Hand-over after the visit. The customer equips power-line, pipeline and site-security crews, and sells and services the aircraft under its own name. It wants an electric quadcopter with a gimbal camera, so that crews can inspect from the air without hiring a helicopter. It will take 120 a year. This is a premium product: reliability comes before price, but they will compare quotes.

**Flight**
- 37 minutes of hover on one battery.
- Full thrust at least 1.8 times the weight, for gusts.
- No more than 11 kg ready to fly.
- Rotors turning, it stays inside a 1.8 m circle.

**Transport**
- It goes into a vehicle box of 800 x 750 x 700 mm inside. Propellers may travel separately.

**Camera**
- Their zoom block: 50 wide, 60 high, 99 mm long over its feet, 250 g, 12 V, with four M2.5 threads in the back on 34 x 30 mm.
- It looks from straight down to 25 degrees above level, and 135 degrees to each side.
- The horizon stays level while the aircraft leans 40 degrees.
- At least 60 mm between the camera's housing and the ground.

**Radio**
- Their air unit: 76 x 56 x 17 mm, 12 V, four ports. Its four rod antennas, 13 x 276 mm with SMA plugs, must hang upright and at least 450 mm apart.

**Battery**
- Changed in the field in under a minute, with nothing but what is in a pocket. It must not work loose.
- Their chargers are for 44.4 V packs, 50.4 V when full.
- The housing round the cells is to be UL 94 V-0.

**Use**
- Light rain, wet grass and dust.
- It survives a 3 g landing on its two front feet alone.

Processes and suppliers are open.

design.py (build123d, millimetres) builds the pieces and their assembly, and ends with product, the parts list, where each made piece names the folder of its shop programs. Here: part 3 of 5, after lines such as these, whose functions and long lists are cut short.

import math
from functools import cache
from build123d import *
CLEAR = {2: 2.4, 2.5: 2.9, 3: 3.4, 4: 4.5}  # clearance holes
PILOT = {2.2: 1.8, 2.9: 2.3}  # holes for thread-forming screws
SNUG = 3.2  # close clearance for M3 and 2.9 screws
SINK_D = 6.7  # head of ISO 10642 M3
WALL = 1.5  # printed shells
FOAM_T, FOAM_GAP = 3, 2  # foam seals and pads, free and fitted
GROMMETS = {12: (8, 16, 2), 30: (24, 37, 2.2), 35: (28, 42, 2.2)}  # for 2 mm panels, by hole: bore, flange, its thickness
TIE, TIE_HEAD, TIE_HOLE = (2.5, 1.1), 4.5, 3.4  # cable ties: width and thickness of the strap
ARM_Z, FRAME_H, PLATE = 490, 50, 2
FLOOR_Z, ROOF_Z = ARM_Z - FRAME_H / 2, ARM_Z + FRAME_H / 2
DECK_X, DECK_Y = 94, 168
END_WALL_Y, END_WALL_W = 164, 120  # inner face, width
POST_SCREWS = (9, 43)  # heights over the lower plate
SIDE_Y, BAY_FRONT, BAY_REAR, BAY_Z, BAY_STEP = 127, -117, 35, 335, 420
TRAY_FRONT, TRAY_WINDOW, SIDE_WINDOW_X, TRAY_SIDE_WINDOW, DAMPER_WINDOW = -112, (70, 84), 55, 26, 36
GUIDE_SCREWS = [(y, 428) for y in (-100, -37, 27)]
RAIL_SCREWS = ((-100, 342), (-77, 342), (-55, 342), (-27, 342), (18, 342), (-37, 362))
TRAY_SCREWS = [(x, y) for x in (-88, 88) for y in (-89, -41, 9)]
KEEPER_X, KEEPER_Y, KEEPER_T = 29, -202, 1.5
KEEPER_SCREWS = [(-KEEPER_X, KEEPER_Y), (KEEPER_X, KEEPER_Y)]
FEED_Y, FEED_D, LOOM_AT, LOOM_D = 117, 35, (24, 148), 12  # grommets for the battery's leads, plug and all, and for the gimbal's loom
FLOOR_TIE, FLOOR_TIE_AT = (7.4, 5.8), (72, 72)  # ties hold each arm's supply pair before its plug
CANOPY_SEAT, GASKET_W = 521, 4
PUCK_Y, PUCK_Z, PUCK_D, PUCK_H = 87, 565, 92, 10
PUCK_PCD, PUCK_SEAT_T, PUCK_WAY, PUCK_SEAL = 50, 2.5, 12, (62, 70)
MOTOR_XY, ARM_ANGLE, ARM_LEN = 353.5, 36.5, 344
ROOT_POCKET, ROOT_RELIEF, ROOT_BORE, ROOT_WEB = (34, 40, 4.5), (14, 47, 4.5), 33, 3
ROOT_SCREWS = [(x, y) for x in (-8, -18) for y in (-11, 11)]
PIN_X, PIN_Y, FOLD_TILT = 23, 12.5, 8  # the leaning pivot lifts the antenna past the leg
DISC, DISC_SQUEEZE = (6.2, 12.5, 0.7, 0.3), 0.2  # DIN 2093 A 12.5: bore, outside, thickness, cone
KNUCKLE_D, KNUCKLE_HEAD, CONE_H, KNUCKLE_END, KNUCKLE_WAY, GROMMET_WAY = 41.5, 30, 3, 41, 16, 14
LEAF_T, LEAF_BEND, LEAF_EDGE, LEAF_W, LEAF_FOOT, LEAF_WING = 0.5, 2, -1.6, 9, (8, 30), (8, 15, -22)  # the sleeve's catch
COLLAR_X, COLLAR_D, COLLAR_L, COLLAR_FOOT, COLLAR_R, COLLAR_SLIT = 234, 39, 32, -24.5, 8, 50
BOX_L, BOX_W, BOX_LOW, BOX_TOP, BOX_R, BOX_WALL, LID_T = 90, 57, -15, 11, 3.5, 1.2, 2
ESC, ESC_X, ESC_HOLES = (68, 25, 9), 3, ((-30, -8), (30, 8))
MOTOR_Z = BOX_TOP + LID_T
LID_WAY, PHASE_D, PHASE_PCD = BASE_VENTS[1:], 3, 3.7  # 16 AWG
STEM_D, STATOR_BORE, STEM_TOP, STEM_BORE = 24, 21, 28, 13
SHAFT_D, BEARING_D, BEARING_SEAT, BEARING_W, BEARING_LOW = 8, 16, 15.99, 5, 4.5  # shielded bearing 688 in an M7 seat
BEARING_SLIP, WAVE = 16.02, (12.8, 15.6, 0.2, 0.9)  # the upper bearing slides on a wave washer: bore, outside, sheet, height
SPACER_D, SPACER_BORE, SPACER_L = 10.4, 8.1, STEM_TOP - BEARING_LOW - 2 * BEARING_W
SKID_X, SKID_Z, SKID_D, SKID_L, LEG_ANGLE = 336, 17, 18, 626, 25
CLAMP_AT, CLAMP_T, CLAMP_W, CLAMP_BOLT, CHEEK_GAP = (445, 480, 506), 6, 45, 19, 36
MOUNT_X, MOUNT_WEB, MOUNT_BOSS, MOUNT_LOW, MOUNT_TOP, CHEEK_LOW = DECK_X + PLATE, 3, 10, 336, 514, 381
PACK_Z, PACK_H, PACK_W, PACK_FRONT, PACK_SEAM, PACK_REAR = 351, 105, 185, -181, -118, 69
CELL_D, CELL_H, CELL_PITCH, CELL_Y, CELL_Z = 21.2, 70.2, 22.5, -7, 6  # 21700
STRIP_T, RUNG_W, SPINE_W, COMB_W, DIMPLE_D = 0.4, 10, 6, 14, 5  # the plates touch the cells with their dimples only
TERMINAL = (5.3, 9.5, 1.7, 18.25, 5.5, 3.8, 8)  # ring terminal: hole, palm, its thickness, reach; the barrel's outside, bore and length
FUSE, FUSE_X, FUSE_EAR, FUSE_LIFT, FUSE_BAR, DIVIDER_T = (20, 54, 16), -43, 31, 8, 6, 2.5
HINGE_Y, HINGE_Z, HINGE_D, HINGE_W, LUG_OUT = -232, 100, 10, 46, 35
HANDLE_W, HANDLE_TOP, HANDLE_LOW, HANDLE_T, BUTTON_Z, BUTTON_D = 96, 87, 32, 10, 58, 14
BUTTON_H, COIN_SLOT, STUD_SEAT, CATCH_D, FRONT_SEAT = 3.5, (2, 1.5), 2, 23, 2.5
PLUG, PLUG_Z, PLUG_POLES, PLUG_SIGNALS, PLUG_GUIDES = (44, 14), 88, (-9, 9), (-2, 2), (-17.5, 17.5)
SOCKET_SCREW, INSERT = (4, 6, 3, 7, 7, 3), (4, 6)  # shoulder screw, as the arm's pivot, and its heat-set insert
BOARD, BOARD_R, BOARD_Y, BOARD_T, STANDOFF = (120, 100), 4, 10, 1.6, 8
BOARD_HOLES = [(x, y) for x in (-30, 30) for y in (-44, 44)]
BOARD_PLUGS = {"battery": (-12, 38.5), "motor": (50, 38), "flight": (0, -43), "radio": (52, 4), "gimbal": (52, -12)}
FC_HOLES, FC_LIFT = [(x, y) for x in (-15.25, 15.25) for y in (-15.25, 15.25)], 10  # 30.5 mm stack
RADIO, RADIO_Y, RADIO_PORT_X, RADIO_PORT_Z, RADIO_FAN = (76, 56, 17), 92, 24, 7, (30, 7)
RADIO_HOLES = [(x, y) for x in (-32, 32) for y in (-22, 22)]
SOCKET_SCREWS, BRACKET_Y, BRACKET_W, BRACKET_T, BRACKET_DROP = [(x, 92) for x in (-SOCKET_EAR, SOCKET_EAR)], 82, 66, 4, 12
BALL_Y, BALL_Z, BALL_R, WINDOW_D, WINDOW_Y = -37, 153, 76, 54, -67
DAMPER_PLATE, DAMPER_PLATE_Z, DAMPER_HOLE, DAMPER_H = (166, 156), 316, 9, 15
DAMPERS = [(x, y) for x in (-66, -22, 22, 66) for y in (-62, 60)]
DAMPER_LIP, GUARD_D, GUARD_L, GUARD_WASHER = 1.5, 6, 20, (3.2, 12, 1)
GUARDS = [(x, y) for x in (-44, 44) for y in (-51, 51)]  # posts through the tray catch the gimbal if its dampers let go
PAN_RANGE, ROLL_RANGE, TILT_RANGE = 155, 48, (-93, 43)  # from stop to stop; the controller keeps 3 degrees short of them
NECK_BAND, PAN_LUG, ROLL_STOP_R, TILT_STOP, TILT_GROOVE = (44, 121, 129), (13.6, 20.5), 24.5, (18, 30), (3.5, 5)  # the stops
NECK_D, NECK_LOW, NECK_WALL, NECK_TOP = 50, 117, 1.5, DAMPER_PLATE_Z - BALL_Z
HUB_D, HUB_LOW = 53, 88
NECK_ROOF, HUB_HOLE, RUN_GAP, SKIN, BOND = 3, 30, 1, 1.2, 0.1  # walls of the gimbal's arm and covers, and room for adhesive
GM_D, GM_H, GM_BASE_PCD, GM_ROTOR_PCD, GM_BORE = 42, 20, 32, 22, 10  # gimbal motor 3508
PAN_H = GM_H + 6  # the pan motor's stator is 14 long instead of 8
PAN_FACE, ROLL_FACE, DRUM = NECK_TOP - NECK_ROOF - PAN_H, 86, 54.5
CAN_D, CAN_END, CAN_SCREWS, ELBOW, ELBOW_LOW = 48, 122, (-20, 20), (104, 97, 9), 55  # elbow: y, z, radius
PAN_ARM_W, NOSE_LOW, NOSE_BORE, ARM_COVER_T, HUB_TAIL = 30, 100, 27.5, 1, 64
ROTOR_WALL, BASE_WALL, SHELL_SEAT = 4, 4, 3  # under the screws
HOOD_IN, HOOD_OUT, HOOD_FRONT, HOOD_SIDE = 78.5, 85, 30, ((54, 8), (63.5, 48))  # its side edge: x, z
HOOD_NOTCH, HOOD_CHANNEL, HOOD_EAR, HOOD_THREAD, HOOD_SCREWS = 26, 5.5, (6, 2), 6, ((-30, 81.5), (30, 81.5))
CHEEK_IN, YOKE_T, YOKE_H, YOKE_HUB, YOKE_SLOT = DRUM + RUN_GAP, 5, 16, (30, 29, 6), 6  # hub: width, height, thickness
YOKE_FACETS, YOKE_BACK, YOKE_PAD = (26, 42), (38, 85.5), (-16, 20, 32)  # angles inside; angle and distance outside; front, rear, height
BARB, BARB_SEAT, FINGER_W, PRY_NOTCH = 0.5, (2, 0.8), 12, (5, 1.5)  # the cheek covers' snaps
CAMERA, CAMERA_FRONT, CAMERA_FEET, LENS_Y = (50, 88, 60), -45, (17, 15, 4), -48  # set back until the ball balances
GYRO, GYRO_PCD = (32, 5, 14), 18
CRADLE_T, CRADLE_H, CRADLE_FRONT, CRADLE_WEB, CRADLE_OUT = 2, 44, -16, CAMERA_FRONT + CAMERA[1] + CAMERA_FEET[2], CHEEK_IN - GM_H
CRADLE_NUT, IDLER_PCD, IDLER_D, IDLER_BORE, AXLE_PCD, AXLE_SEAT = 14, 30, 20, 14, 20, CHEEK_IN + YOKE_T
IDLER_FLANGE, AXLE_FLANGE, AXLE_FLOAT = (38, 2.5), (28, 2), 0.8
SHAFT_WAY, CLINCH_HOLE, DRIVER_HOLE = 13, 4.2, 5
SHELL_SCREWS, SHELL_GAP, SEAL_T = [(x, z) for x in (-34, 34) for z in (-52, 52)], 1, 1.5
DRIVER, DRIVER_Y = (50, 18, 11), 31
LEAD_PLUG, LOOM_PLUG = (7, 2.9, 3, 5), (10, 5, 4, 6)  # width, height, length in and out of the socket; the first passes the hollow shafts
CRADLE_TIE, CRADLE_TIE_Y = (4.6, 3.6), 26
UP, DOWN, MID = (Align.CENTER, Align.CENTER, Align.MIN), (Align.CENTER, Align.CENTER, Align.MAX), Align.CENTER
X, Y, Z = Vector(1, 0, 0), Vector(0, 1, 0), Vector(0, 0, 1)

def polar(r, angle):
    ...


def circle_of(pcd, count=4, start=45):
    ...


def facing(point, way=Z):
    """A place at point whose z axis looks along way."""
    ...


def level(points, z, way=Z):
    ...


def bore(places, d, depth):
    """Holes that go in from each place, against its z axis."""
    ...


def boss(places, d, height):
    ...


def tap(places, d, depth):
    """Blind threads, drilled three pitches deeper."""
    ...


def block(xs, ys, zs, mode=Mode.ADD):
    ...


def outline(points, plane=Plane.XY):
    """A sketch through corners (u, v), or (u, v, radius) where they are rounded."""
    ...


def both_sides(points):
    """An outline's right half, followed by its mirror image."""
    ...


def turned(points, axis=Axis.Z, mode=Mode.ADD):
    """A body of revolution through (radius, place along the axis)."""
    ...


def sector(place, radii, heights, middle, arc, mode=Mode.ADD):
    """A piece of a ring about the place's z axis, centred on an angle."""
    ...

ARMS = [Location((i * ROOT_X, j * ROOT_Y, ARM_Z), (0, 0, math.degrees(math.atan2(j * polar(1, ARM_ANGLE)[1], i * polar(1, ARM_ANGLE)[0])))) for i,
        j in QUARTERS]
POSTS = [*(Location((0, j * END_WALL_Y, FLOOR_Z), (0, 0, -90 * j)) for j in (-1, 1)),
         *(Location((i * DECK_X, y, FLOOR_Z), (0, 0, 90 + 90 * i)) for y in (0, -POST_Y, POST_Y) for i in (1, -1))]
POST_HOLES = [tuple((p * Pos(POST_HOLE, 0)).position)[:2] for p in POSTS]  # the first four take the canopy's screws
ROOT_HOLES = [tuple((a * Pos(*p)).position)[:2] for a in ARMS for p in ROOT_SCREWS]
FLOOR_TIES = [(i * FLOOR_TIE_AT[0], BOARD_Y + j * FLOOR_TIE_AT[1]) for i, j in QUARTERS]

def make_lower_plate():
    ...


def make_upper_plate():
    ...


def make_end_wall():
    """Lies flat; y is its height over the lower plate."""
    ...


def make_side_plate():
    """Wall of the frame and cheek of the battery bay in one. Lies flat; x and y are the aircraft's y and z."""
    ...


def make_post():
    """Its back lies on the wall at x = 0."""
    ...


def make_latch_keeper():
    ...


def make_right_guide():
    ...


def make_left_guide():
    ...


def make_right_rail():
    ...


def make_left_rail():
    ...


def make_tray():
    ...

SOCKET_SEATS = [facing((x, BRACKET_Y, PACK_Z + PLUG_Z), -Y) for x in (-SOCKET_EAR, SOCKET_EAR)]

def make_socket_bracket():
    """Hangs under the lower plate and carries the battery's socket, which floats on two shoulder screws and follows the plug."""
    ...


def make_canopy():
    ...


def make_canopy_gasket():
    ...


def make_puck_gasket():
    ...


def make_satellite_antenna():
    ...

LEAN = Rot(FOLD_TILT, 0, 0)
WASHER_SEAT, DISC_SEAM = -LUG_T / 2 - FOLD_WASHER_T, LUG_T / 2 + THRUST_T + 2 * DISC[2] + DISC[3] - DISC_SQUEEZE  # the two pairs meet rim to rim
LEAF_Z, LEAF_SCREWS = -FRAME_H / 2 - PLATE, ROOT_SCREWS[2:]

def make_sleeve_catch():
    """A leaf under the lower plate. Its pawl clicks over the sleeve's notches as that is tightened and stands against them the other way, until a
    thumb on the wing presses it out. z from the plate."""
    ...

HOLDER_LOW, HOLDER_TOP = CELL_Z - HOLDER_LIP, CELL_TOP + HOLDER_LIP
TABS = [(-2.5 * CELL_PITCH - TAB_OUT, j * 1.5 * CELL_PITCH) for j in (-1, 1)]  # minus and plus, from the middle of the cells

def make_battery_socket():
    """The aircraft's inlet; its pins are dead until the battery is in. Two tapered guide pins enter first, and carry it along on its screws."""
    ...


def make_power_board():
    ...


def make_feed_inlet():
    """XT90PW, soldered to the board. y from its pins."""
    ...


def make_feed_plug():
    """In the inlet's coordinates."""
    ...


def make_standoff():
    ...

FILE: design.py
def make_soft_standoff():
    with BuildPart() as mount:
        Cylinder(3.5, FC_LIFT, align=UP)
        bore([facing((0, 0, FC_LIFT))], 3, FC_LIFT)
    return mount.part


def make_flight_controller():
    with BuildPart() as board:
        with BuildSketch():
            RectangleRounded(38, 38, 3)
            with Locations(*FC_HOLES):
                Circle(SNUG / 2, mode=Mode.SUBTRACT)
        extrude(amount=BOARD_T)
        block((-7, 7), (-7, 7), (BOARD_T, BOARD_T + 1.5))  # processor
        block((-9, 9), (-9, 9), (-4, 0))  # gyros and barometer under their foam
        with Locations((0, 0, BOARD_T)), PolarLocations(16, 4):
            Box(5, 20, 4.5, align=UP)  # sockets
    return board.part


def make_radio():
    with BuildPart() as radio:
        with BuildSketch():
            RectangleRounded(*RADIO[:2], 3)
        extrude(amount=RADIO[2])
        with Locations((0, 0, RADIO[2])), GridLocations(6, 0, 11, 1):
            Box(4, RADIO[1], 5, align=DOWN, mode=Mode.SUBTRACT)
        fan, deep = RADIO_FAN
        bore([facing((0, 0, RADIO[2]))], fan, deep)
        boss([facing((0, 0, RADIO[2] - deep))], fan / 2.5, deep - 0.5)
        with Locations((0, 0, RADIO[2] - deep / 2)), PolarLocations(fan / 3, 7):
            Box(fan / 3.3, 0.8, deep - 2, rotation=(35, 0, 0))
        boss([facing((x, j * RADIO[1] / 2, RADIO_PORT_Z), Y * j) for x in (-RADIO_PORT_X, RADIO_PORT_X) for j in (-1, 1)], 6, 5)  # antenna sockets
        bore(level(RADIO_HOLES, 0, -Z), 3, 6)
    return radio.part


# ---------------------------------------------------------------- gimbal
BASE_HOLES, ROTOR_HOLES = circle_of(GM_BASE_PCD), circle_of(GM_ROTOR_PCD, start=0)
DRIVER_HOLES = [(x, DRIVER_Y) for x in (-DRIVER[0] / 2 + 4, DRIVER[0] / 2 - 4)]
PAN_MOTOR = Location(Plane((0, 0, PAN_FACE + PAN_H), X, -Z))  # each stands on its base
ROLL_MOTOR = Location(Plane((0, ROLL_FACE + GM_H, 0), X, -Y))
TILT_MOTOR = Location(Plane((CHEEK_IN, 0, 0), Y, -X))
PAN_STOP = facing((0, NECK_D / 2, sum(NECK_BAND[1:]) / 2), Y)
ROLL_STOP = facing((-ROLL_STOP_R, ROLL_FACE, 0), Y)
TILT_SCREW = facing((-AXLE_SEAT, *polar(*TILT_STOP)), -X)
GYRO_HOLES = circle_of(GYRO_PCD, 2, 0)
DRIVER_SOCKETS = [Location(Plane((5 * k, -DRIVER[1] / 2, DRIVER[2] / 2), Z, -Y)) for k in range(-4, 5)]
LOOM_SOCKETS = [Location(Plane((x, DRIVER[1] / 2, DRIVER[2] / 2), X, Y)) for x in (-7, 7)]
CAMERA_SOCKETS = [Location(Plane((x, CAMERA_FRONT + CAMERA[1], CRADLE_H / 2 + 4), X, Y)) for x in (-7, 7)]
GYRO_SOCKET = Location(Plane((GYRO[0] / 2, GYRO[1] / 2, 0), Z, X))


def on(motor, holes, z, way=-Z):
    return [motor * place for place in level(holes, z, way)]


def keyed(size):
    """The section of a plug, with two cut corners."""
    w, h = size[0] / 2, size[1] / 2
    return outline(both_sides([(w, -h), (w, h - 1), (w - 1, h)]))


def sockets(places, size):
    for place in places:
        extrude(place * keyed(size), size[2] + 0.3, dir=-Plane(place).z_dir, mode=Mode.SUBTRACT)


def make_lead_plug(size):
    """z from the socket's mouth, outward."""
    with BuildPart() as plug:
        extrude(Pos(0, 0, -size[2]) * keyed(size), size[2] + size[3], dir=Z)
    return plug.part


def make_damper_plate():
    with BuildPart() as plate:
        with BuildSketch():
            RectangleRounded(*DAMPER_PLATE, 5)
            with Locations(*DAMPERS):
                Circle(DAMPER_HOLE / 2, mode=Mode.SUBTRACT)
            with Locations(*BASE_HOLES, *DRIVER_HOLES):
                Circle(CLEAR[2.5] / 2, mode=Mode.SUBTRACT)
            with Locations(*GUARDS):
                Circle(SNUG / 2, mode=Mode.SUBTRACT)
            Circle(SHAFT_WAY / 2, mode=Mode.SUBTRACT)
            with GridLocations(2 * SIDE_WINDOW_X, 0, 2, 1):
                RectangleRounded(DAMPER_WINDOW, TRAY_WINDOW[1], 8, mode=Mode.SUBTRACT)
        extrude(amount=PLATE)
    return plate.part


def make_damper():
    """Hollow rubber ball with a groove at each end for a plate; z from the lower plate's top."""
    neck, lip, top = DAMPER_HOLE / 2, DAMPER_HOLE / 2 + DAMPER_LIP, DAMPER_H
    with BuildPart() as damper:
        turned([(2.5, -PLATE - 1.5), (lip, -PLATE - 1.5), (lip, -PLATE), (neck, -PLATE), (neck, 0), (neck + 2, 0),
                (neck + 7, top / 2, 7), (neck + 2, top),
                (neck, top), (neck, top + PLATE), (lip, top + PLATE), (lip, top + PLATE + 1.5), (2.5, top + PLATE + 1.5), (2.5, top),
                (neck + 4, top / 2, 5), (2.5, 0)])
    return damper.part


def make_gyro():
    """Gyros and accelerometers in a small case, on the back of the cradle: they measure the line of sight. y from its seat."""
    with BuildPart() as unit:
        block((-GYRO[0] / 2, GYRO[0] / 2), (0, GYRO[1]), (-GYRO[2] / 2, GYRO[2] / 2))
        fillet(unit.edges().filter_by(Axis.Y), 2)
        bore([facing((x, 0, z), -Y) for x, z in GYRO_HOLES], 2.5, GYRO[1])
        sockets([GYRO_SOCKET], LEAD_PLUG)
    return unit.part


def make_gimbal_controller():
    with BuildPart() as unit:
        block((-DRIVER[0] / 2, DRIVER[0] / 2), (-DRIVER[1] / 2, DRIVER[1] / 2), (0, DRIVER[2]))
        fillet(unit.edges().filter_by(Axis.Z), 2)
        bore(level([(x, 0) for x, _ in DRIVER_HOLES], 0, -Z), 2.5, 6)
        sockets(DRIVER_SOCKETS, LEAD_PLUG)
        sockets(LOOM_SOCKETS, LOOM_PLUG)
    return unit.part


def make_neck():
    """A band inside it holds the screw that stops the pan."""
    r, inside, (band, low, high) = NECK_D / 2, NECK_D / 2 - NECK_WALL, NECK_BAND
    with BuildPart() as neck:
        turned([(SHAFT_WAY / 2, NECK_TOP), (r - 0.5, NECK_TOP), (r, NECK_TOP - 0.5), (r, NECK_LOW), (inside, NECK_LOW), (inside, low), (band / 2, low),
                (band / 2, high), (inside, high), (inside, NECK_TOP - NECK_ROOF), (SHAFT_WAY / 2, NECK_TOP - NECK_ROOF)])
        bore(level(BASE_HOLES, NECK_TOP), CLEAR[2.5], NECK_ROOF)
        bore([PAN_STOP], 3, 5)
    return neck.part


def make_gimbal_motor_base(high=GM_H):
    with BuildPart() as base:
        turned([(12, 0), (GM_D / 2, 0), (GM_D / 2, 5), (10.2, 5), (10.2, high - 5), (9, high - 5), (9, 3), (12, 3)])
        bore(level(BASE_HOLES, 0, -Z), 2.5, 5)
    return base.part


def make_gimbal_stator(high=GM_H):
    with BuildPart() as stator:
        turned([(10.2, 6.5), (17.5, 6.5), (17.5, high - 5.5), (10.2, high - 5.5)])
        with Locations((0, 0, 6.5)), PolarLocations(15, 12):
            Box(7, 1.2, high - 12, align=UP, mode=Mode.SUBTRACT)
    return stator.part


def make_gimbal_bearing():
    with BuildPart() as bearing:
        turned([(6.02, 0), (9, 0), (9, 4), (6.02, 4)])
    return bearing.part


def make_gimbal_encoder():
    with BuildPart() as board:
        turned([(GM_BORE / 2, 0.8), (12, 0.8), (12, 1.8), (GM_BORE / 2, 1.8)])
        block((7, 11), (-2, 2), (1.8, 2.7))  # Hall chip, beside the magnet on the shaft's end
    return board.part


def make_gimbal_rotor(high=GM_H):
    with BuildPart() as rotor:
        turned([(GM_BORE / 2, 2.2), (6, 2.2), (6, high - 4.95), (6.8, high - 4.95), (6.8, high - 4.5), (18, high - 4.5), (18, 5.5), (GM_D / 2, 5.5),
                (GM_D / 2, high - 0.8), (GM_D / 2 - 0.8, high), (GM_BORE / 2, high)])
        bore(level(ROTOR_HOLES, high), 2.5, 4.5)
    return rotor.part


ARM_TOP, ROLL_SEAT = NECK_LOW - RUN_GAP, ROLL_FACE + GM_H


def arm_ridge(inset):
    """The pan arm's top and back, from the hub over the ball and down behind it."""
    y, z, bend = ELBOW
    return [(22, ARM_TOP - inset), (y - inset, z - inset, bend - inset), (y - inset, ELBOW_LOW - inset / 2, 8 + inset), (CAN_END - inset, 28 - inset / 2, 8 - inset),
            (CAN_END - inset, 17)]


def arm_side(inset, front, foot):
    """The pan arm seen from the side, or the room in it. Its underside follows the ball."""
    r, low = HUB_LOW + inset, NOSE_LOW + inset
    with BuildSketch(Plane.YZ) as side:
        add(Plane.YZ.to_local_coords(outline([(inset, low, *front), (inset, ARM_TOP - inset, *front), *arm_ridge(inset), *foot, polar(r, 26),
                                              polar(r - 10, 45), polar(r, 63), (24 + inset / 2, low, 6 + inset)], Plane.YZ)))
        Circle(r, mode=Mode.SUBTRACT)
        if inset:
            for corner in (polar(r, 26), polar(r, 63)):
                fillet(side.vertices().sort_by_distance((*corner, 0))[0], 5.5)
    return side.sketch


def arm_outside():
    half, back = PAN_ARM_W / 2, ROLL_SEAT + BASE_WALL
    return arm_side(0, (), [(back, -half), (ROLL_SEAT, -half), (ROLL_SEAT, 28, 5.5)])


def arm_room():
    """It runs out at the back of the foot, where the roll motor's screws go in."""
    back, out = ROLL_SEAT + BASE_WALL, CAN_END + 12
    return arm_side(SKIN, (5.5,), [(out, 17), (out, -PAN_ARM_W), (back, -PAN_ARM_W), (back, 28)])


def make_pan_arm():
    """A box, milled from its left and closed there by a bonded cover. Its round nose hangs on the pan motor, and its foot carries the roll motor."""
    half, back, (lug, reach) = PAN_ARM_W / 2, ROLL_SEAT + BASE_WALL, PAN_LUG
    with BuildPart() as arm:
        with BuildSketch(Plane.XY.offset(ARM_TOP)) as plan:  # the lug that meets the neck's stop screw
            Circle(reach)
            Rectangle(lug, reach, align=(MID, Align.MAX), mode=Mode.INTERSECT)
            Circle(half)
            fillet(plan.vertices().filter_by_position(Axis.Y, -half, -half / 2), 5.5)
        extrude(amount=NECK_BAND[2] - ARM_TOP)
        boss([facing((0, 0, NOSE_LOW))], PAN_ARM_W, PAN_FACE - NOSE_LOW)
        extrude(arm_outside(), half, both=True)
        extrude(Pos(half - SKIN, 0, 0) * arm_room(), PAN_ARM_W, dir=-X, mode=Mode.SUBTRACT)
        bore([facing((0, 0, NOSE_LOW), -Z)], NOSE_BORE, PAN_FACE - ROTOR_WALL - NOSE_LOW)
        bore(on(PAN_MOTOR, ROTOR_HOLES, PAN_H + ROTOR_WALL, Z) + on(ROLL_MOTOR, BASE_HOLES, -BASE_WALL), CLEAR[2.5], ROTOR_WALL)
        bore([facing((0, 0, PAN_FACE)), facing((0, back, 0), Y)], SHAFT_WAY, ROTOR_WALL)
    return arm.part


def make_arm_cover():
    """Lies flat; x and y are the gimbal's y and z."""
    with BuildPart() as cover:
        extrude(Plane.YZ.to_local_coords(arm_outside()), ARM_COVER_T, dir=Z)
    return cover.part


ARM_SLOT = (-PAN_ARM_W / 2 - ARM_COVER_T - BOND, PAN_ARM_W / 2 + BOND)  # the pan arm and its cover, across


def hub_body(inset):
    """Round under the neck, with a tail that blends into the pan arm's sides."""
    r, floor, (y, z, _) = HUB_D / 2 - inset, HUB_LOW - 1 + inset, ELBOW
    with BuildPart() as body:
        with BuildSketch(Plane.YZ):
            Polygon((0, 0), (y, 0), (y, z - inset), (22, ARM_TOP - inset), (0, ARM_TOP - inset), align=None)
            Circle(HUB_LOW + inset, mode=Mode.SUBTRACT)
        extrude(amount=HUB_D, both=True)
        extrude(outline(both_sides([(r - 0.5, 4), (SKIN - ARM_SLOT[0] - inset, HUB_TAIL - inset)])), NECK_TOP, dir=Z, mode=Mode.INTERSECT)
        turned([(0, floor), (r - 2, floor), (r, floor + 2), (r, ARM_TOP - inset - 1), (r - 1, ARM_TOP - inset), (0, ARM_TOP - inset)])
    return body.part

def make_hub_sleeve():
    """Pushed up over the pan arm and bonded. Its lip stands inside the neck and keeps rain out."""
    lip, floor, plug = NECK_D / 2 - NECK_WALL - RUN_GAP, HUB_LOW - 1, GROMMETS[HUB_HOLE][1] / 2 + 0.3
    with BuildPart() as sleeve:
        add(hub_body(0))
        add(hub_body(SKIN), mode=Mode.SUBTRACT)
        turned([(lip - SKIN, ARM_TOP), (lip, ARM_TOP), (lip, ARM_TOP + 4), (lip - SKIN, ARM_TOP + 4)])
        boss([facing((0, 0, floor))], 2 * plug + 4, PLATE)
        bore([facing((0, 0, floor))], 2 * plug, 6)
        bore([facing((0, 0, floor + PLATE))], HUB_HOLE, PLATE)
        bore([facing((0, 0, PAN_FACE))], PAN_ARM_W + 2 * BOND, PAN_FACE - NOSE_LOW)
        way = [(-BOND, NOSE_LOW - BOND), (22, NOSE_LOW - BOND), (22, 0), (CAN_END, 0), (CAN_END, PAN_FACE), (-BOND, PAN_FACE)]
        extrude(outline(way, Plane.YZ.offset(ARM_SLOT[0])), ARM_SLOT[1] - ARM_SLOT[0], dir=X, mode=Mode.SUBTRACT)
    return sleeve.part


def make_roll_sleeve():
    """Bonded round the pan arm's foot. The head of the yoke's stop screw swings in a notch in its mouth."""
    r, mouth, (head, high, _) = CAN_D / 2, ROLL_FACE + RUN_GAP, HEADS["ISO4762"][3]
    with BuildPart() as sleeve:
        turned([(r - WALL, mouth), (r, mouth), (r, CAN_END), (r - WALL, CAN_END), (r - WALL, ROLL_SEAT + BASE_WALL - 1), (0, ROLL_SEAT + BASE_WALL - 1),
                (0, ROLL_SEAT + 0.5), (r - WALL, ROLL_SEAT + 0.5)], Axis.Y)
        boss([facing((x, CAN_END, 0), -Y) for x in CAN_SCREWS], 6, CAN_END - ROLL_SEAT - 1)
        bore([facing((x, CAN_END, 0), Y) for x in CAN_SCREWS], PILOT[2.2], 7)
        block(ARM_SLOT, (ROLL_SEAT - BOND, CAN_END), (-PAN_ARM_W / 2 - BOND, r), Mode.SUBTRACT)
        sector(Location(Plane((0, 0, 0), -X, Y)), (r - 2 * WALL, r + WALL), (mouth, ROLL_FACE + high + 0.5), 0, 2 * ROLL_RANGE, Mode.SUBTRACT)
        bore([Rot(0, i * ROLL_RANGE, 0) * ROLL_STOP * Pos(0, 0, high + 0.5) for i in (-1, 1)], head, high)
    return sleeve.part


def make_roll_cover():
    r = CAN_D / 2
    with BuildPart() as cover:
        turned([(0, WALL), (r - 0.8, WALL), (r, WALL - 0.8), (r, 0), (0, 0)])
        bore(level([(x, 0) for x in CAN_SCREWS], WALL), 2.5, WALL)
    return cover.part


def make_cable_bush():
    """Lines a cable hole in a 2 mm plate, which lies from z = 0 down."""
    inner, outer = GM_BORE / 2, SHAFT_WAY / 2 - 0.1
    with BuildPart() as bush:
        turned([(inner, 1, 0.8), (outer + 1.5, 1), (outer + 1.5, 0), (outer, 0), (outer, -PLATE), (inner, -PLATE)])
    return bush.part


def ball_slice(radius, xs):
    """The part of a sphere between two planes across the tilt axis."""
    with BuildPart() as part:
        with BuildSketch():
            Circle(radius)
            with Locations((xs[0], 0)):
                Rectangle(xs[1] - xs[0], radius + 1, align=(Align.MIN, Align.MIN), mode=Mode.INTERSECT)
        revolve(axis=Axis.X)
    return part.part


def facets(*lines):
    """The corners between lines, each given by its normal's angle from +y and its distance from the ball's centre."""
    corners = []
    for (a, p), (b, q) in zip(lines, lines[1:]):
        (cos_a, sin_a), (cos_b, sin_b), turn = polar(1, a), polar(1, b), polar(1, b - a)[1]
        corners.append(((q * cos_a - p * cos_b) / turn, (p * sin_b - q * sin_a) / turn))
    return corners


def make_yoke():
    """A fork from the roll motor round the ball to the tilt axis. Both its cable ways are open at the side, so the leads are laid in with their plugs on."""
    (front, rear, high), (wide, tall, thick), (seat, deep) = YOKE_PAD, YOKE_HUB, BARB_SEAT
    inside = facets((0, ROLL_FACE - thick), *((a, HOOD_IN) for a in YOKE_FACETS), (90, CHEEK_IN))
    with BuildPart() as yoke:
        extrude(outline(both_sides([*facets((0, ROLL_FACE), YOKE_BACK, (90, AXLE_SEAT)), (AXLE_SEAT, front)])), YOKE_H / 2, both=True)
        extrude(outline(both_sides([*((*p, 6.5) for p in inside), (CHEEK_IN, front)])), YOKE_H, both=True, mode=Mode.SUBTRACT)
        block((-wide / 2, wide / 2), (ROLL_FACE - thick, ROLL_FACE), (-tall / 2, tall / 2))
        for i in (-1, 1):
            block((i * CHEEK_IN, i * AXLE_SEAT), (front, rear), (deep - high / 2, high / 2 - deep))
            block((i * (CHEEK_IN + seat), i * AXLE_SEAT), (front, rear), (-high / 2, high / 2))
        with BuildSketch(Plane.XZ.offset(-ROLL_FACE)):
            Circle(SHAFT_WAY / 2)
            Rectangle(wide, YOKE_SLOT, rotation=45, align=(Align.MIN, MID))
        extrude(amount=thick, mode=Mode.SUBTRACT)
        with BuildSketch(Plane.YZ.offset(CHEEK_IN)):
            Circle(SHAFT_WAY / 2)
            Rectangle(YOKE_SLOT, high, align=(MID, Align.MAX))
        extrude(amount=YOKE_T, mode=Mode.SUBTRACT)
        bore(on(TILT_MOTOR, BASE_HOLES, -YOKE_T), CLEAR[2.5], YOKE_T)
        bore(on(ROLL_MOTOR, ROTOR_HOLES, GM_H + thick, Z), CLEAR[2.5], thick)
        bore([facing((-AXLE_SEAT, 0, 0), -X)], SPACER_D + 0.1, YOKE_T)
        bore([TILT_SCREW, *(facing((-AXLE_SEAT, y, 0), -X) for y in (-AXLE_PCD / 2, AXLE_PCD / 2))], 3, YOKE_T)
        bore([ROLL_STOP], 3, 2 * YOKE_H)
        tap(level(HOOD_SCREWS, YOKE_H / 2), 2.5, HOOD_THREAD)
    return yoke.part


def hood_body(inner, outer, inset, low):
    """A piece of a spherical shell, over the back of the ball."""
    (x0, z0), (x1, z1) = HOOD_SIDE
    with BuildPart() as body:
        with BuildSketch(Plane.XY):
            Circle(outer)
            Circle(inner, mode=Mode.SUBTRACT)
            with Locations((HOOD_NOTCH + inset, HOOD_FRONT + inset)):
                Rectangle(outer, outer, align=(Align.MIN, Align.MIN), mode=Mode.INTERSECT)
        revolve(axis=-Axis.Y, revolution_arc=180)
        side = [(x0 + (x1 - x0) * (low - z0) / (z1 - z0) - inset, low), (x1 - inset, z1), (x1 - inset, outer)]
        extrude(outline(both_sides(side), Plane.XZ), outer, dir=Y, mode=Mode.INTERSECT)
    return body.part


def make_hood():
    """Stands on the yoke, and its foot is a channel over the leads that lie there. It carries nothing."""
    foot, (ear, thick) = YOKE_H / 2, HOOD_EAR
    with BuildPart() as hood:
        add(hood_body(HOOD_IN, HOOD_OUT, 0, foot))
        for x, y in HOOD_SCREWS:
            with BuildSketch(Plane.XY.offset(foot)):
                with Locations(Location((x, y), math.degrees(math.atan2(y, x)))):
                    Circle(ear / 2)
                    Rectangle(ear * 0.6, ear, align=(Align.MAX, MID))
            extrude(amount=thick)
        add(hood_body(HOOD_IN - 1, HOOD_OUT - SKIN, SKIN, foot + HOOD_CHANNEL + SKIN), mode=Mode.SUBTRACT)
        turned([(HOOD_IN + 0.8, 0), (HOOD_OUT - 1.8, 0), (HOOD_OUT - 2.2, foot + HOOD_CHANNEL), (HOOD_IN, foot + HOOD_CHANNEL)], mode=Mode.SUBTRACT)
        bore(level(HOOD_SCREWS, foot + thick), CLEAR[2.5], thick)
    return hood.part


def make_cheek_cover():
    """A dome that completes the ball. Four posts seat it on the yoke's pad, and two fingers snap behind the pad's edges. x as on the right side."""
    (front, rear, high), hook, middle = YOKE_PAD, CHEEK_IN + BARB_SEAT[0] - 0.1, sum(YOKE_PAD[:2]) / 2
    edge = high / 2 + 0.1
    finger = [(BALL_R, edge), (hook, edge), (hook, edge - 0.1 - BARB), (hook - 0.3, edge - 0.1 - BARB), (CHEEK_IN + 0.3, edge + 0.3),
              (CHEEK_IN + 0.3, edge + SKIN), (BALL_R, edge + SKIN)]
    with BuildPart() as inside:
        for k in (-1, 1):
            extrude(outline([(x, k * z) for x, z in finger], Plane.XZ.offset(-middle)), FINGER_W / 2, both=True)
            for y, j in ((front, -1), (rear, 1)):
                block((AXLE_SEAT, BALL_R), (y - j, y + j * WALL), (k * (high / 2 - 4), k * high / 2))
                block((AXLE_SEAT - 2, AXLE_SEAT), (y + j * 0.2, y + j * WALL), (k * (high / 2 - 4), k * high / 2))
        add(ball_slice(BALL_R - SKIN / 2, (CHEEK_IN, BALL_R)), mode=Mode.INTERSECT)
    with BuildPart() as cover:
        add(ball_slice(BALL_R, (CHEEK_IN, BALL_R + 1)))
        add(ball_slice(BALL_R - SKIN, (CHEEK_IN - 1, BALL_R)), mode=Mode.SUBTRACT)
        block((CHEEK_IN, AXLE_SEAT + 0.3), (0, BALL_R), (-YOKE_H / 2 - 0.3, YOKE_H / 2 + HOOD_CHANNEL), Mode.SUBTRACT)  # for the fork and the leads on it
        with Locations(*(Pos(CHEEK_IN, middle, k * BALL_R * 2 / 3) for k in (-1, 1))):
            Box(2 * PRY_NOTCH[1], PRY_NOTCH[0], 8, mode=Mode.SUBTRACT)  # a blade through these lifts the fingers
        add(inside.part)
    return cover.part


def drum(side, posts):
    """One half of the tilting shell, with posts (x, z, diameter, where they end) that run out to its wall."""
    with BuildPart() as inside:
        for x, z, d, y in posts:
            boss([facing((x, side * y, z), Y * side)], d, BALL_R)
        add(ball_slice(BALL_R - SKIN / 2, (-DRUM, DRUM)), mode=Mode.INTERSECT)
    with BuildPart() as shell:
        add(ball_slice(BALL_R, (-DRUM, DRUM)))
        add(ball_slice(BALL_R - SKIN, (WALL - DRUM, DRUM - WALL)), mode=Mode.SUBTRACT)
        block((-BALL_R, BALL_R), (side * SHELL_GAP / 2, -side * 2 * BALL_R), (-2 * BALL_R, 2 * BALL_R), Mode.SUBTRACT)
        add(inside.part)
        bore([facing((DRUM, 0, 0), X)], GM_D + 2 * RUN_GAP, 2)
        bore([facing((-DRUM, 0, 0), -X)], IDLER_D + RUN_GAP, 2)
    return shell.part


def make_front_shell():
    r = WINDOW_D / 2
    with BuildPart() as shell:
        add(drum(-1, [(x, z, 6, 0) for x, z in SHELL_SCREWS]))
        turned([(0, WINDOW_Y + 4), (r + 1, WINDOW_Y + 4), (r + 7, WINDOW_Y), (r, WINDOW_Y - 3), (0, WINDOW_Y - 3)], Axis.Y)  # the window's seat
        turned([(0, -BALL_R - 1), (r + 3, -BALL_R - 1), (r + 0.2, WINDOW_Y - 2), (r + 0.2, WINDOW_Y + 2), (r - 2.3, WINDOW_Y + 2), (r - 2.3, 0),
                (0, 0)], Axis.Y, Mode.SUBTRACT)
        bore([facing((x, 0, z), Y) for x, z in SHELL_SCREWS], PILOT[2.2], 9)
    return shell.part


def make_rear_shell():
    """The tip of the yoke's stop screw runs in a blind groove in its side."""
    web, (radius, angle), (wide, deep) = CRADLE_WEB + CRADLE_T, TILT_STOP, TILT_GROOVE
    play = math.degrees((wide - 3) / 2 / radius)
    groove = CenterArc((0, 0), radius, angle + TILT_RANGE[0] + play, TILT_RANGE[1] - TILT_RANGE[0] - 2 * play)
    with BuildPart() as shell:
        add(drum(1, [*((0, z, 9.5, web) for z in (-CRADLE_NUT, CRADLE_NUT)), *((x, z, 7.6, 0) for x, z in SHELL_SCREWS)]))
        for grow, mode in ((1.2, Mode.ADD), (0, Mode.SUBTRACT)):
            with BuildSketch(Plane.YZ.offset(-DRUM)):
                SlotArc(groove, wide + 2 * grow)
            extrude(amount=deep + grow, dir=X, mode=mode)
        for spots, y, head, shank in ((SHELL_SCREWS, SHELL_SEAT, 4.8, 2.5), ([(0, -CRADLE_NUT), (0, CRADLE_NUT)], web + SHELL_SEAT, 6.3, CLEAR[3])):
            bore([facing((x, y, z), -Y) for x, z in spots], head, BALL_R)
            bore([facing((x, y, z), Y) for x, z in spots], shank, SHELL_SEAT)
    return shell.part


def make_ball_gasket():
    """Keeps rain out of the seam; at the two pivots only the narrow gaps to the cheeks do. Lies flat; x and y are the ball's x and z."""
    with BuildPart() as gasket:
        with BuildSketch():
            Circle(BALL_R - 0.2)
            with Locations((0, GM_D / 2 + RUN_GAP + 0.5)):
                Rectangle(2 * DRUM - 0.4, BALL_R, align=(MID, Align.MIN), mode=Mode.INTERSECT)
            with BuildSketch(mode=Mode.SUBTRACT):
                Circle(BALL_R - 2.4)
                Rectangle(2 * DRUM - 4.8, 2 * BALL_R, mode=Mode.INTERSECT)
        extrude(amount=SEAL_T)
    return gasket.part


def make_window():
    with BuildPart() as glass:
        Cylinder(WINDOW_D / 2, 2, align=UP)
    return glass.part


CAMERA_HOLES = [(x * CAMERA_FEET[0], z * CAMERA_FEET[1]) for x in (-1, 1) for z in (-1, 1)]
IDLER_HOLES = circle_of(IDLER_PCD, 2)
CRADLE_TIE_HOLES = [(CRADLE_TIE_Y, k * (CRADLE_TIE[0] + TIE[1]) / 2) for k in (-1, 1)]


def make_camera():
    w, length, h = CAMERA
    with BuildPart() as camera:
        block((-w / 2, w / 2), (CAMERA_FRONT, CAMERA_FRONT + length), (-h / 2, h / 2))
        chamfer(camera.edges().filter_by(Axis.Y), 4)
        boss([facing((0, CAMERA_FRONT, 0), -Y)], 48, 7)
        turned([(0, CAMERA_FRONT - 7), (23, CAMERA_FRONT - 7), (22, LENS_Y), (0, LENS_Y)], Axis.Y, Mode.SUBTRACT)
        boss([facing((x, CRADLE_WEB, z), -Y) for x, z in CAMERA_HOLES], 6, CAMERA_FEET[2])
        bore([facing((x, CRADLE_WEB, z), Y) for x, z in CAMERA_HOLES], 2.5, 6)
        sockets(CAMERA_SOCKETS, LEAD_PLUG)
    return camera.part


def make_lens():
    with BuildPart() as lens:
        with BuildSketch(Plane.XZ):
            with BuildLine():
                Polyline((0, 5.5), (0, 0), (22, 0), (22, 1))
                RadiusArc((22, 1), (0, 5.5), -56)
            make_face()
        revolve(axis=Axis.Z)
    return lens.part


def make_cradle():
    out, web = CRADLE_OUT, CRADLE_WEB + CRADLE_T
    with BuildPart() as cradle:
        extrude(outline([(-out, CRADLE_FRONT), (-out, web, 2 * CRADLE_T), (out, web, 2 * CRADLE_T), (out, CRADLE_FRONT),
                         (out - CRADLE_T, CRADLE_FRONT),
                         (out - CRADLE_T, CRADLE_WEB, CRADLE_T), (CRADLE_T - out, CRADLE_WEB, CRADLE_T), (CRADLE_T - out, CRADLE_FRONT)]),
                         CRADLE_H / 2, both=True)
        bore([facing((out, y, z), X) for y, z in ROTOR_HOLES], CLEAR[2.5], CRADLE_T)
        bore([facing((out, 0, 0), X)], SHAFT_WAY, CRADLE_T)
        bore([facing((out, y, z), X) for y, z in CRADLE_TIE_HOLES], TIE_HOLE, CRADLE_T)
        bore([facing((-out, y, z), -X) for y, z in ROTOR_HOLES], DRIVER_HOLE, CRADLE_T)
        bore([*(facing((-out, y, z), -X) for y, z in IDLER_HOLES), *(facing((0, web, z), Y) for z in (-CRADLE_NUT, CRADLE_NUT))], CLINCH_HOLE,
             CRADLE_T)
        bore([facing((x, web, z), Y) for x, z in CAMERA_HOLES + GYRO_HOLES], CLEAR[2.5], CRADLE_T)
    return cradle.part


IDLER_L = DRUM - CRADLE_OUT


def make_idler_hub():
    flange, thick = IDLER_FLANGE
    with BuildPart() as hub:
        turned([(IDLER_BORE / 2, 0), (flange / 2, 0), (flange / 2, thick), (IDLER_D / 2, thick), (IDLER_D / 2, IDLER_L - 0.3),
                (IDLER_D / 2 - 0.3, IDLER_L), (BEARING_SEAT / 2 + 0.3, IDLER_L),
                (BEARING_SEAT / 2, IDLER_L - 0.3), (BEARING_SEAT / 2, IDLER_L - BEARING_W), (IDLER_BORE / 2, IDLER_L - BEARING_W)])
        bore(level(IDLER_HOLES, thick), CLEAR[3], thick)
    return hub.part


def make_idler_axle():
    """The bearing floats on its journal, so that the tilt motor alone locates the ball. z from its seat on the yoke."""
    step, r, (flange, thick) = DRUM - AXLE_SEAT, SHAFT_D / 2 - 0.01, AXLE_FLANGE
    with BuildPart() as axle:
        turned([(0, step - BEARING_W), (r - 0.4, step - BEARING_W), (r, step - BEARING_W + 0.4), (r, step + AXLE_FLOAT),
                (SPACER_D / 2, step + AXLE_FLOAT), (SPACER_D / 2, 0), (flange / 2, 0), (flange / 2, thick), (0, thick)])
        bore(level(circle_of(AXLE_PCD, 2, 0), thick), SNUG, thick)
    return axle.part


# ---------------------------------------------------------------- standard parts
HEADS = {"ISO4762": {2.5: (4.5, 2.5, 2), 3: (5.5, 3, 2.5)}, "ISO7380": {2.5: (4.7, 1.4, 1.5), 3: (5.7, 1.65, 2), 4: (7.6, 2.2, 2.5), 5: (9.5, 2.75, 3)},
         "ISO10642": {3: (SINK_D, 1.86, 2)}, "TAPPING": {2.2: (4.2, 1.8, 1.2), 2.9: (5.5, 2.4, 1.6)}}  # across, high, key


@cache
def make_screw(name):
    kind, size = name.split()
    d, length = map(float, size.lstrip("M").split("x"))
    across, high, key = HEADS[kind][d]
    r, h = d / 2, across / 2
    tip = [(0, -length), (0.1 * d, -length), (r, 0.8 * d - length)] if kind == "TAPPING" else [(0, -length), (0.38 * d, -length),
            (r, 0.12 * d - length)]
    head = {"ISO4762": [(r, 0), (h, 0), (h, 0.9 * high), (h - 0.25, high), (0, high)],
            "ISO7380": [(r, 0), (h, 0), (h, 0.15 * high), (0.91 * h, 0.4 * high), (0.4 * h, high), (0, high)],
            "TAPPING": [(r, 0), (h, 0), (h, 0.58 * high), (0.66 * h, high), (0, high)],
            "ISO10642": [(r, -high), (h, 0), (0, 0)]}[kind]
    with BuildPart() as screw:
        turned(tip + head)
        with BuildSketch(Plane.XY.offset(head[-1][1])):
            RegularPolygon(key / 2, 6, major_radius=False)
        extrude(amount=-0.55 * high, mode=Mode.SUBTRACT)
    return screw.part


def make_lock_nut():
    with BuildPart() as nut:
        with BuildSketch():
            RegularPolygon(2.75, 6, major_radius=False)
        extrude(amount=2.4)
        turned([(0, 2.4), (2.6, 2.4), (2.2, 4), (0, 4)])
        bore([facing((0, 0, 4))], 3, 4)
    return nut.part


def make_clinch_nut():
    with BuildPart() as nut:
        turned([(1.5, -0.9), (2.1, -0.9), (2.1, 0), (3.15, 0), (3.15, 1.5), (1.5, 1.5)])
    return nut.part


def make_shoulder_screw(d, length, thread, long, head, high):
    """z from the shoulder's seat."""
    with BuildPart() as screw:
        turned([(0, -long), (0.4 * thread, -long), (thread / 2, 0.1 * thread - long), (thread / 2, 0), (d / 2, 0), (d / 2, length), (head / 2, length),
                (head / 2, length + high - 0.3), (head / 2 - 0.3, length + high), (0, length + high)])
        with BuildSketch(Plane.XY.offset(length + high)):
            RegularPolygon(d / 4, 6, major_radius=False)
        extrude(amount=-0.55 * high, mode=Mode.SUBTRACT)
    return screw.part


def make_disc_spring():
    """Drawn unloaded."""
    inner, outer, thick, cone = DISC
    with BuildPart() as spring:
        turned([(inner / 2, cone), (outer / 2, 0), (outer / 2, thick), (inner / 2, cone + thick)])
    return spring.part


def make_wave_washer():
    """Three waves, drawn at its working height; free, it is 1.5 high."""
    inner, outer, thick, high = WAVE
    rim = lambda d: Edge.make_spline([(*polar(d / 2, a), (high - thick) / 2 + polar((high - thick) / 2, 3 * a)[0]) for a in range(0, 360, 10)],
                                     periodic=True)
    with BuildPart() as washer:
        extrude(Face.make_surface_from_curves(rim(inner), rim(outer)), thick, dir=Z)
    return washer.part


def make_ring(inner, outer, low, high, edge=0):
    """Washers, inserts and bearing rings."""
    with BuildPart() as ring:
        turned([(inner / 2, low), (outer / 2, low), (outer / 2, high), (inner / 2, high)])
        if edge:
            chamfer(ring.edges().filter_by(GeomType.CIRCLE), edge)
    return ring.part


def make_spring_pin(d, length):
    """ISO 8752, drawn as driven in."""
    with BuildPart() as pin:
        Cylinder(d / 2, length, align=DOWN)
        chamfer(pin.edges().filter_by(GeomType.CIRCLE), d / 10)
        bore([facing((0, 0, 0))], 0.6 * d, length)
        block((-0.06 * d, 0.06 * d), (-d, 0), (-length, 0), Mode.SUBTRACT)
    return pin.part


def make_arm_grommet():
    """The wall lies from z = 0 down."""
    r, inner, lip = GROMMET_WAY / 2, GROMMET_WAY / 2 - 1.2, GROMMET_WAY / 2 + 0.8
    with BuildPart() as grommet:
        turned([(inner, 0.8, 0.5), (lip, 0.8), (lip, 0), (r, 0), (r, -ROOT_WEB), (lip, -ROOT_WEB), (lip, -ROOT_WEB - 0.8),
                (inner, -ROOT_WEB - 0.8, 0.5)])
    return grommet.part


def make_grommet(hole, skin=0):
    """The panel lies from z = 0 down."""
    way, flange, lip = GROMMETS[hole]
    with BuildPart() as grommet:
        with Locations((0, 0, lip / 2), (0, 0, -PLATE - lip / 2)):
            Cylinder(flange / 2, lip)
        fillet(grommet.edges().filter_by(GeomType.CIRCLE), 0.4 * lip)
        Cylinder(hole / 2, PLATE, align=DOWN)
        bore([facing((0, 0, lip - skin))], way, PLATE + 2 * lip)
    return grommet.part


def make_lid_grommet():
    """A blind grommet, whose skin is pierced for the three phase leads and closes round them."""
    with BuildPart() as grommet:
        add(make_grommet(LID_WAY[1], GROMMETS[LID_WAY[1]][2]))
        bore(level(circle_of(PHASE_PCD, 3, 90), PLATE), PHASE_D, 2 * PLATE)
    return grommet.part


def make_cable_tie(wide, high=None):
    """Round a loom, or through two holes and over the leads that lie on a plate. Its head stands toward +y."""
    top = (high or wide) / 2
    with BuildPart() as tie:
        with BuildSketch():
            for grow, mode in ((TIE[1], Mode.ADD), (0, Mode.SUBTRACT)):
                RectangleRounded(wide + 2 * grow, high + 2 * grow, 1 + grow, mode=mode) if high else Circle(wide / 2 + grow, mode=mode)
        extrude(amount=TIE[0])
        block((-TIE_HEAD / 2, TIE_HEAD / 2), (top + 0.3, top + 0.3 + TIE_HEAD), (0, TIE_HEAD))
    return tie.part


def make_ring_terminal():
    """A tube lug for 6 mm2 and M5; its barrel points along x."""
    hole, palm, thick, end, tube_d, way, barrel = TERMINAL
    with BuildPart() as lug:
        with BuildSketch():
            Circle(palm / 2)
            Rectangle(palm / 2 + 0.1, palm, align=(Align.MIN, MID))
            Circle(hole / 2, mode=Mode.SUBTRACT)
        extrude(amount=thick)
        for x, high, wide, corner in ((palm / 2, thick, palm, 0.3), (end - barrel, tube_d, tube_d, tube_d / 2 - 0.02)):
            with BuildSketch(Plane.YZ.offset(x)):
                with Locations((0, high / 2)):
                    RectangleRounded(wide, high, corner)
        loft()
        boss([facing((end, 0, tube_d / 2), -X)], tube_d, barrel)
        bore([facing((end, 0, tube_d / 2), X)], way, barrel)
    return lug.part


# Screws in metal are set with threadlocker, but for those under a nylon-insert nut
SCREWS = {
    "Root screw": "ISO7380 M3x6", "Post screw": "ISO7380 M3x6", "Wall screw": "ISO7380 M3x6", "Side screw": "ISO7380 M3x6",
    "Keeper screw": "ISO7380 M3x8", "Catch screw": "ISO7380 M3x8",
    "Canopy screw": "ISO7380 M3x10", "Puck screw": "ISO7380 M3x8", "Rail screw": "TAPPING 2.9x9.5", "Tray screw": "TAPPING 2.9x9.5",
    "Bracket screw": "TAPPING 2.9x9.5",
    "Board screw": "ISO7380 M3x5", "Stack screw": "ISO7380 M3x6", "Radio screw": "ISO7380 M3x6", "Guide screw": "TAPPING 2.9x9.5",
    "Cross screw": "ISO7380 M4x5", "Collar screw": "TAPPING 2.2x9.5", "Clamp screw": "ISO4762 M3x20", "Box screw": "ISO4762 M3x30",
    "Motor screw": "ISO7380 M3x8", "Key screw": "ISO7380 M3x6", "Jack screw": "TAPPING 2.2x6.5",
    "Shaft screw": "ISO7380 M4x10", "Propeller screw": "ISO10642 M3x20", "Spreader screw": "ISO7380 M3x5", "Heel screw": "TAPPING 2.9x16",
    "Mount screw": "ISO10642 M3x10", "Cheek screw": "ISO7380 M3x8", "Leg bolt": "ISO4762 M3x45", "Tee screw": "ISO7380 M3x30",
    "Leg screw": "TAPPING 2.9x6.5",
    "Lid screw": "TAPPING 2.9x9.5", "Front screw": "TAPPING 2.9x9.5", "Management screw": "TAPPING 2.9x9.5", "Fuse screw": "TAPPING 2.2x9.5",
    "Terminal screw": "ISO7380 M5x10", "Plug screw": "ISO7380 M3x6", "Hanger screw": "TAPPING 2.9x13",
    "Neck screw": "ISO7380 M2.5x8", "Controller screw": "ISO7380 M2.5x6", "Pan screw": "ISO7380 M2.5x8", "Roll base screw": "ISO7380 M2.5x8",
    "Roll screw": "ISO7380 M2.5x10", "Hood screw": "ISO7380 M2.5x6",
    "Tilt base screw": "ISO7380 M2.5x10", "Tilt screw": "ISO7380 M2.5x6", "Camera screw": "ISO7380 M2.5x6", "Idler screw": "ISO7380 M3x6",
    "Axle screw": "ISO7380 M3x6", "Guard screw": "ISO7380 M3x8", "Gyro screw": "ISO7380 M2.5x6",
    "Pan stop screw": "ISO7380 M3x6", "Roll stop screw": "ISO4762 M3x8", "Tilt stop screw": "ISO7380 M3x10",
    "Cradle screw": "ISO7380 M3x8", "Shell screw": "TAPPING 2.2x9.5", "Cover screw": "TAPPING 2.2x6.5"}


def copies(piece, places):
    return [place * piece for place in places]


def screws(name, places):
    return copies(make_screw(SCREWS[name]), places)


def each(frames, places):
    return [frame * place for frame in frames for place in places]


if __name__ == "__main__":
    PROP_ANGLES = (45, 128, 45, 128)
    UNDER, OVER = FLOOR_Z - PLATE, ROOF_Z + PLATE
    SIDES = [Rot(0, 0, 0), Rot(0, 0, 180)]
    PODS = each(ARMS, [Pos(ARM_LEN, 0, 0)])
    MOTORS = each(PODS, [Pos(0, 0, MOTOR_Z)])
    ROTORS = [Location(m.position, (0, 0, a)) for m, a in zip(MOTORS, PROP_ANGLES)]
    PIVOTS = each(ARMS, [LEAN * Pos(PIN_X, PIN_Y, 0)])
    COLLARS = each(ARMS, [Pos(COLLAR_X, 0, 0)])
    GUARD_SPOTS, GUARD_TOP = [(x, y + BALL_Y) for x, y in GUARDS], DAMPER_PLATE_Z + PLATE + GUARD_L
    BEARINGS = [Pos(0, 0, BEARING_LOW), Pos(0, 0, STEM_TOP - BEARING_W)]
    LEGS = each(SIDES, [Pos(SKID_X, 0, SKID_Z) * Rot(0, -LEG_ANGLE, 0)])
    BOLTS = [(leg * Pos(o, 0, a)).position for leg in LEGS for a in CLAMP_AT for o in (-CLAMP_BOLT, CLAMP_BOLT)]
    CHEEK_Y = CHEEK_GAP / 2 + PLATE
    PACK, BALL = Pos(0, 0, PACK_Z), Pos(0, BALL_Y, BALL_Z)
    STUD = PACK * Location(Plane((0, HINGE_Y - HANDLE_T / 2 + STUD_SEAT, BUTTON_Z), X, -Y))
    GIMBAL_MOTORS = each([BALL], [PAN_MOTOR, ROLL_MOTOR, TILT_MOTOR])
    IDLER = BALL * Location(Plane((-CRADLE_OUT, 0, 0), Y, -X)) * Rot(0, 0, 90)
    AXLE = BALL * Location(Plane((-AXLE_SEAT, 0, 0), Y, -X))
    BOARD_SPOTS = [(x, y + BOARD_Y) for x, y in BOARD_HOLES]
    BOARD_TOP, FC_Z = FLOOR_Z + STANDOFF + BOARD_T, OVER + FC_LIFT
    HALVES = (CELL_Y - 1.5 * CELL_PITCH, CELL_Y + 1.5 * CELL_PITCH)
    inner_ring, outer_ring = make_ring(SHAFT_D, 10.6, 0, BEARING_W, 0.2), make_ring(11, BEARING_D, 0, BEARING_W, 0.2)
    lock_nut, small_grommet = make_lock_nut(), make_grommet(LOOM_D)
    FUSE_AT, BLOCK_TOP = PACK * Pos(FUSE_X, CELL_Y, HOLDER_TOP + FUSE_LIFT), PACK * Pos(0, CELL_Y, HOLDER_TOP)
    TAB_TOPS = each([BLOCK_TOP], [Pos(x, y, STRIP_T) for x, y in TABS])
    INLET_AT = Pos(0, BOARD_Y, BOARD_TOP) * Pos(*BOARD_PLUGS["battery"])
    ESCS, CATCHES = each(PODS, [Pos(ESC_X, 0, BOX_LOW + BOX_WALL)]), each(ARMS, [Pos(0, 0, LEAF_Z)])
    CONTROLLER, GYRO_AT = Pos(0, BALL_Y + DRIVER_Y, DAMPER_PLATE_Z + PLATE), BALL * Pos(0, CRADLE_WEB + CRADLE_T, 0)
    DISCS = [facing((0, 0, DISC_SEAM + k * n * DISC[2]), Z * k) for k, n in ((-1, 1), (-1, 0), (1, 0), (1, 1))]
    ROLL_COVER = BALL * Location(Plane((0, CAN_END, 0), X, Y))

    assembly = Compound(children=[
        Pos(0, 0, UNDER) * make_lower_plate(),  # Lower plate-1
        Pos(0, 0, ROOF_Z) * make_upper_plate(),  # Upper plate-1
        *copies(make_post(), POSTS),  # Post
        *copies(make_end_wall(), each(SIDES, [Location(Plane((0, -END_WALL_Y, FLOOR_Z), X, -Y))])),  # End wall
        *copies(make_side_plate(), [Location(Plane((x, 0, 0), Y, X)) for x in (DECK_X, -DECK_X - PLATE)]),  # Side plate
        Pos(0, 0, FLOOR_Z) * make_latch_keeper(),  # Latch keeper-1
        Pos() * make_right_rail(),  # Right rail-1
        Pos() * make_left_rail(),  # Left rail-1
        Pos() * make_right_guide(),  # Right guide-1
        Pos() * make_left_guide(),  # Left guide-1
        Pos(0, 0, BAY_Z - PLATE) * make_tray(),  # Tray-1
        Pos() * make_socket_bracket(),  # Socket bracket-1
        Pos(0, PACK_REAR, PACK_Z + PLUG_Z) * make_battery_socket(),  # Battery socket-1
        *copies(make_ring(3, INSERT[0], -INSERT[1], 0), SOCKET_SEATS),  # Socket insert
        *copies(make_shoulder_screw(*SOCKET_SCREW), SOCKET_SEATS),  # Socket screw
        Pos(0, FEED_Y, FLOOR_Z) * make_grommet(FEED_D),  # Feed grommet-1
        Pos(*LOOM_AT, FLOOR_Z) * small_grommet,  # Loom grommet-1
        Pos(*LOOM_AT, FLOOR_Z + GROMMETS[LOOM_D][2]) * make_cable_tie(6.4),  # Cable tie-1
        *copies(make_cable_tie(*FLOOR_TIE), [Location(Plane((x, y + TIE[0] / 2, UNDER + FLOOR_TIE[1] / 2 - 0.15), X, -Y)) for x, y in FLOOR_TIES]),  # Floor tie
        Pos() * make_canopy(),  # Canopy-1
        Pos(0, 0, OVER) * make_canopy_gasket(),  # Canopy gasket-1
        Pos(0, PUCK_Y, PUCK_Z) * make_satellite_antenna(),  # Satellite antenna-1
        Pos(0, PUCK_Y, PUCK_Z - FOAM_GAP) * make_puck_gasket(),  # Puck gasket-1
        *screws("Root screw", each(ARMS, level(ROOT_SCREWS[:2], LEAF_Z, -Z)) + level(ROOT_HOLES, OVER)),  # Root screw
        *copies(make_sleeve_catch(), CATCHES),  # Sleeve catch
        *screws("Catch screw", each(CATCHES, level(LEAF_SCREWS, -LEAF_T, -Z))),  # Catch screw
        *screws("Post screw", level(POST_HOLES, UNDER, -Z) + level(POST_HOLES[4:], OVER)),  # Post screw

        *screws("Wall screw", each(POSTS[:2], [facing((-PLATE, 0, z), -X) for z in POST_SCREWS])),  # Wall screw
        *screws("Side screw", each(POSTS[4:], [facing((-PLATE, 0, z), -X) for z in POST_SCREWS])),  # Side screw
        *screws("Keeper screw", level(KEEPER_SCREWS, FLOOR_Z + KEEPER_T)),  # Keeper screw
        *copies(lock_nut, level(KEEPER_SCREWS, UNDER, -Z)),  # Keeper nut
        *screws("Canopy screw", level(POST_HOLES[:4], CANOPY_SEAT)),  # Canopy screw
        *screws("Puck screw", level([(x, y + PUCK_Y) for x, y in circle_of(PUCK_PCD)], PUCK_Z - PUCK_SEAT_T, -Z)),  # Puck screw
        *screws("Rail screw", [facing((i * MOUNT_X, y, z), X * i) for i in (1, -1) for y, z in RAIL_SCREWS]),  # Rail screw
        *screws("Guide screw", [facing((i * MOUNT_X, y, z), X * i) for i in (1, -1) for y, z in GUIDE_SCREWS]),  # Guide screw
        *screws("Tray screw", level(TRAY_SCREWS, BAY_Z - PLATE, -Z)),  # Tray screw
        *screws("Bracket screw", level(SOCKET_SCREWS, FLOOR_Z)),  # Bracket screw

        Pos(0, BOARD_Y, FLOOR_Z + STANDOFF) * make_power_board(),  # Power board-1
        INLET_AT * make_feed_inlet(),  # Feed inlet-1
        INLET_AT * make_feed_plug(),  # Feed plug-1
        *copies(make_standoff(), level(BOARD_SPOTS, FLOOR_Z)),  # Standoff
        *screws("Board screw", level(BOARD_SPOTS, UNDER, -Z) + level(BOARD_SPOTS, BOARD_TOP)),  # Board screw
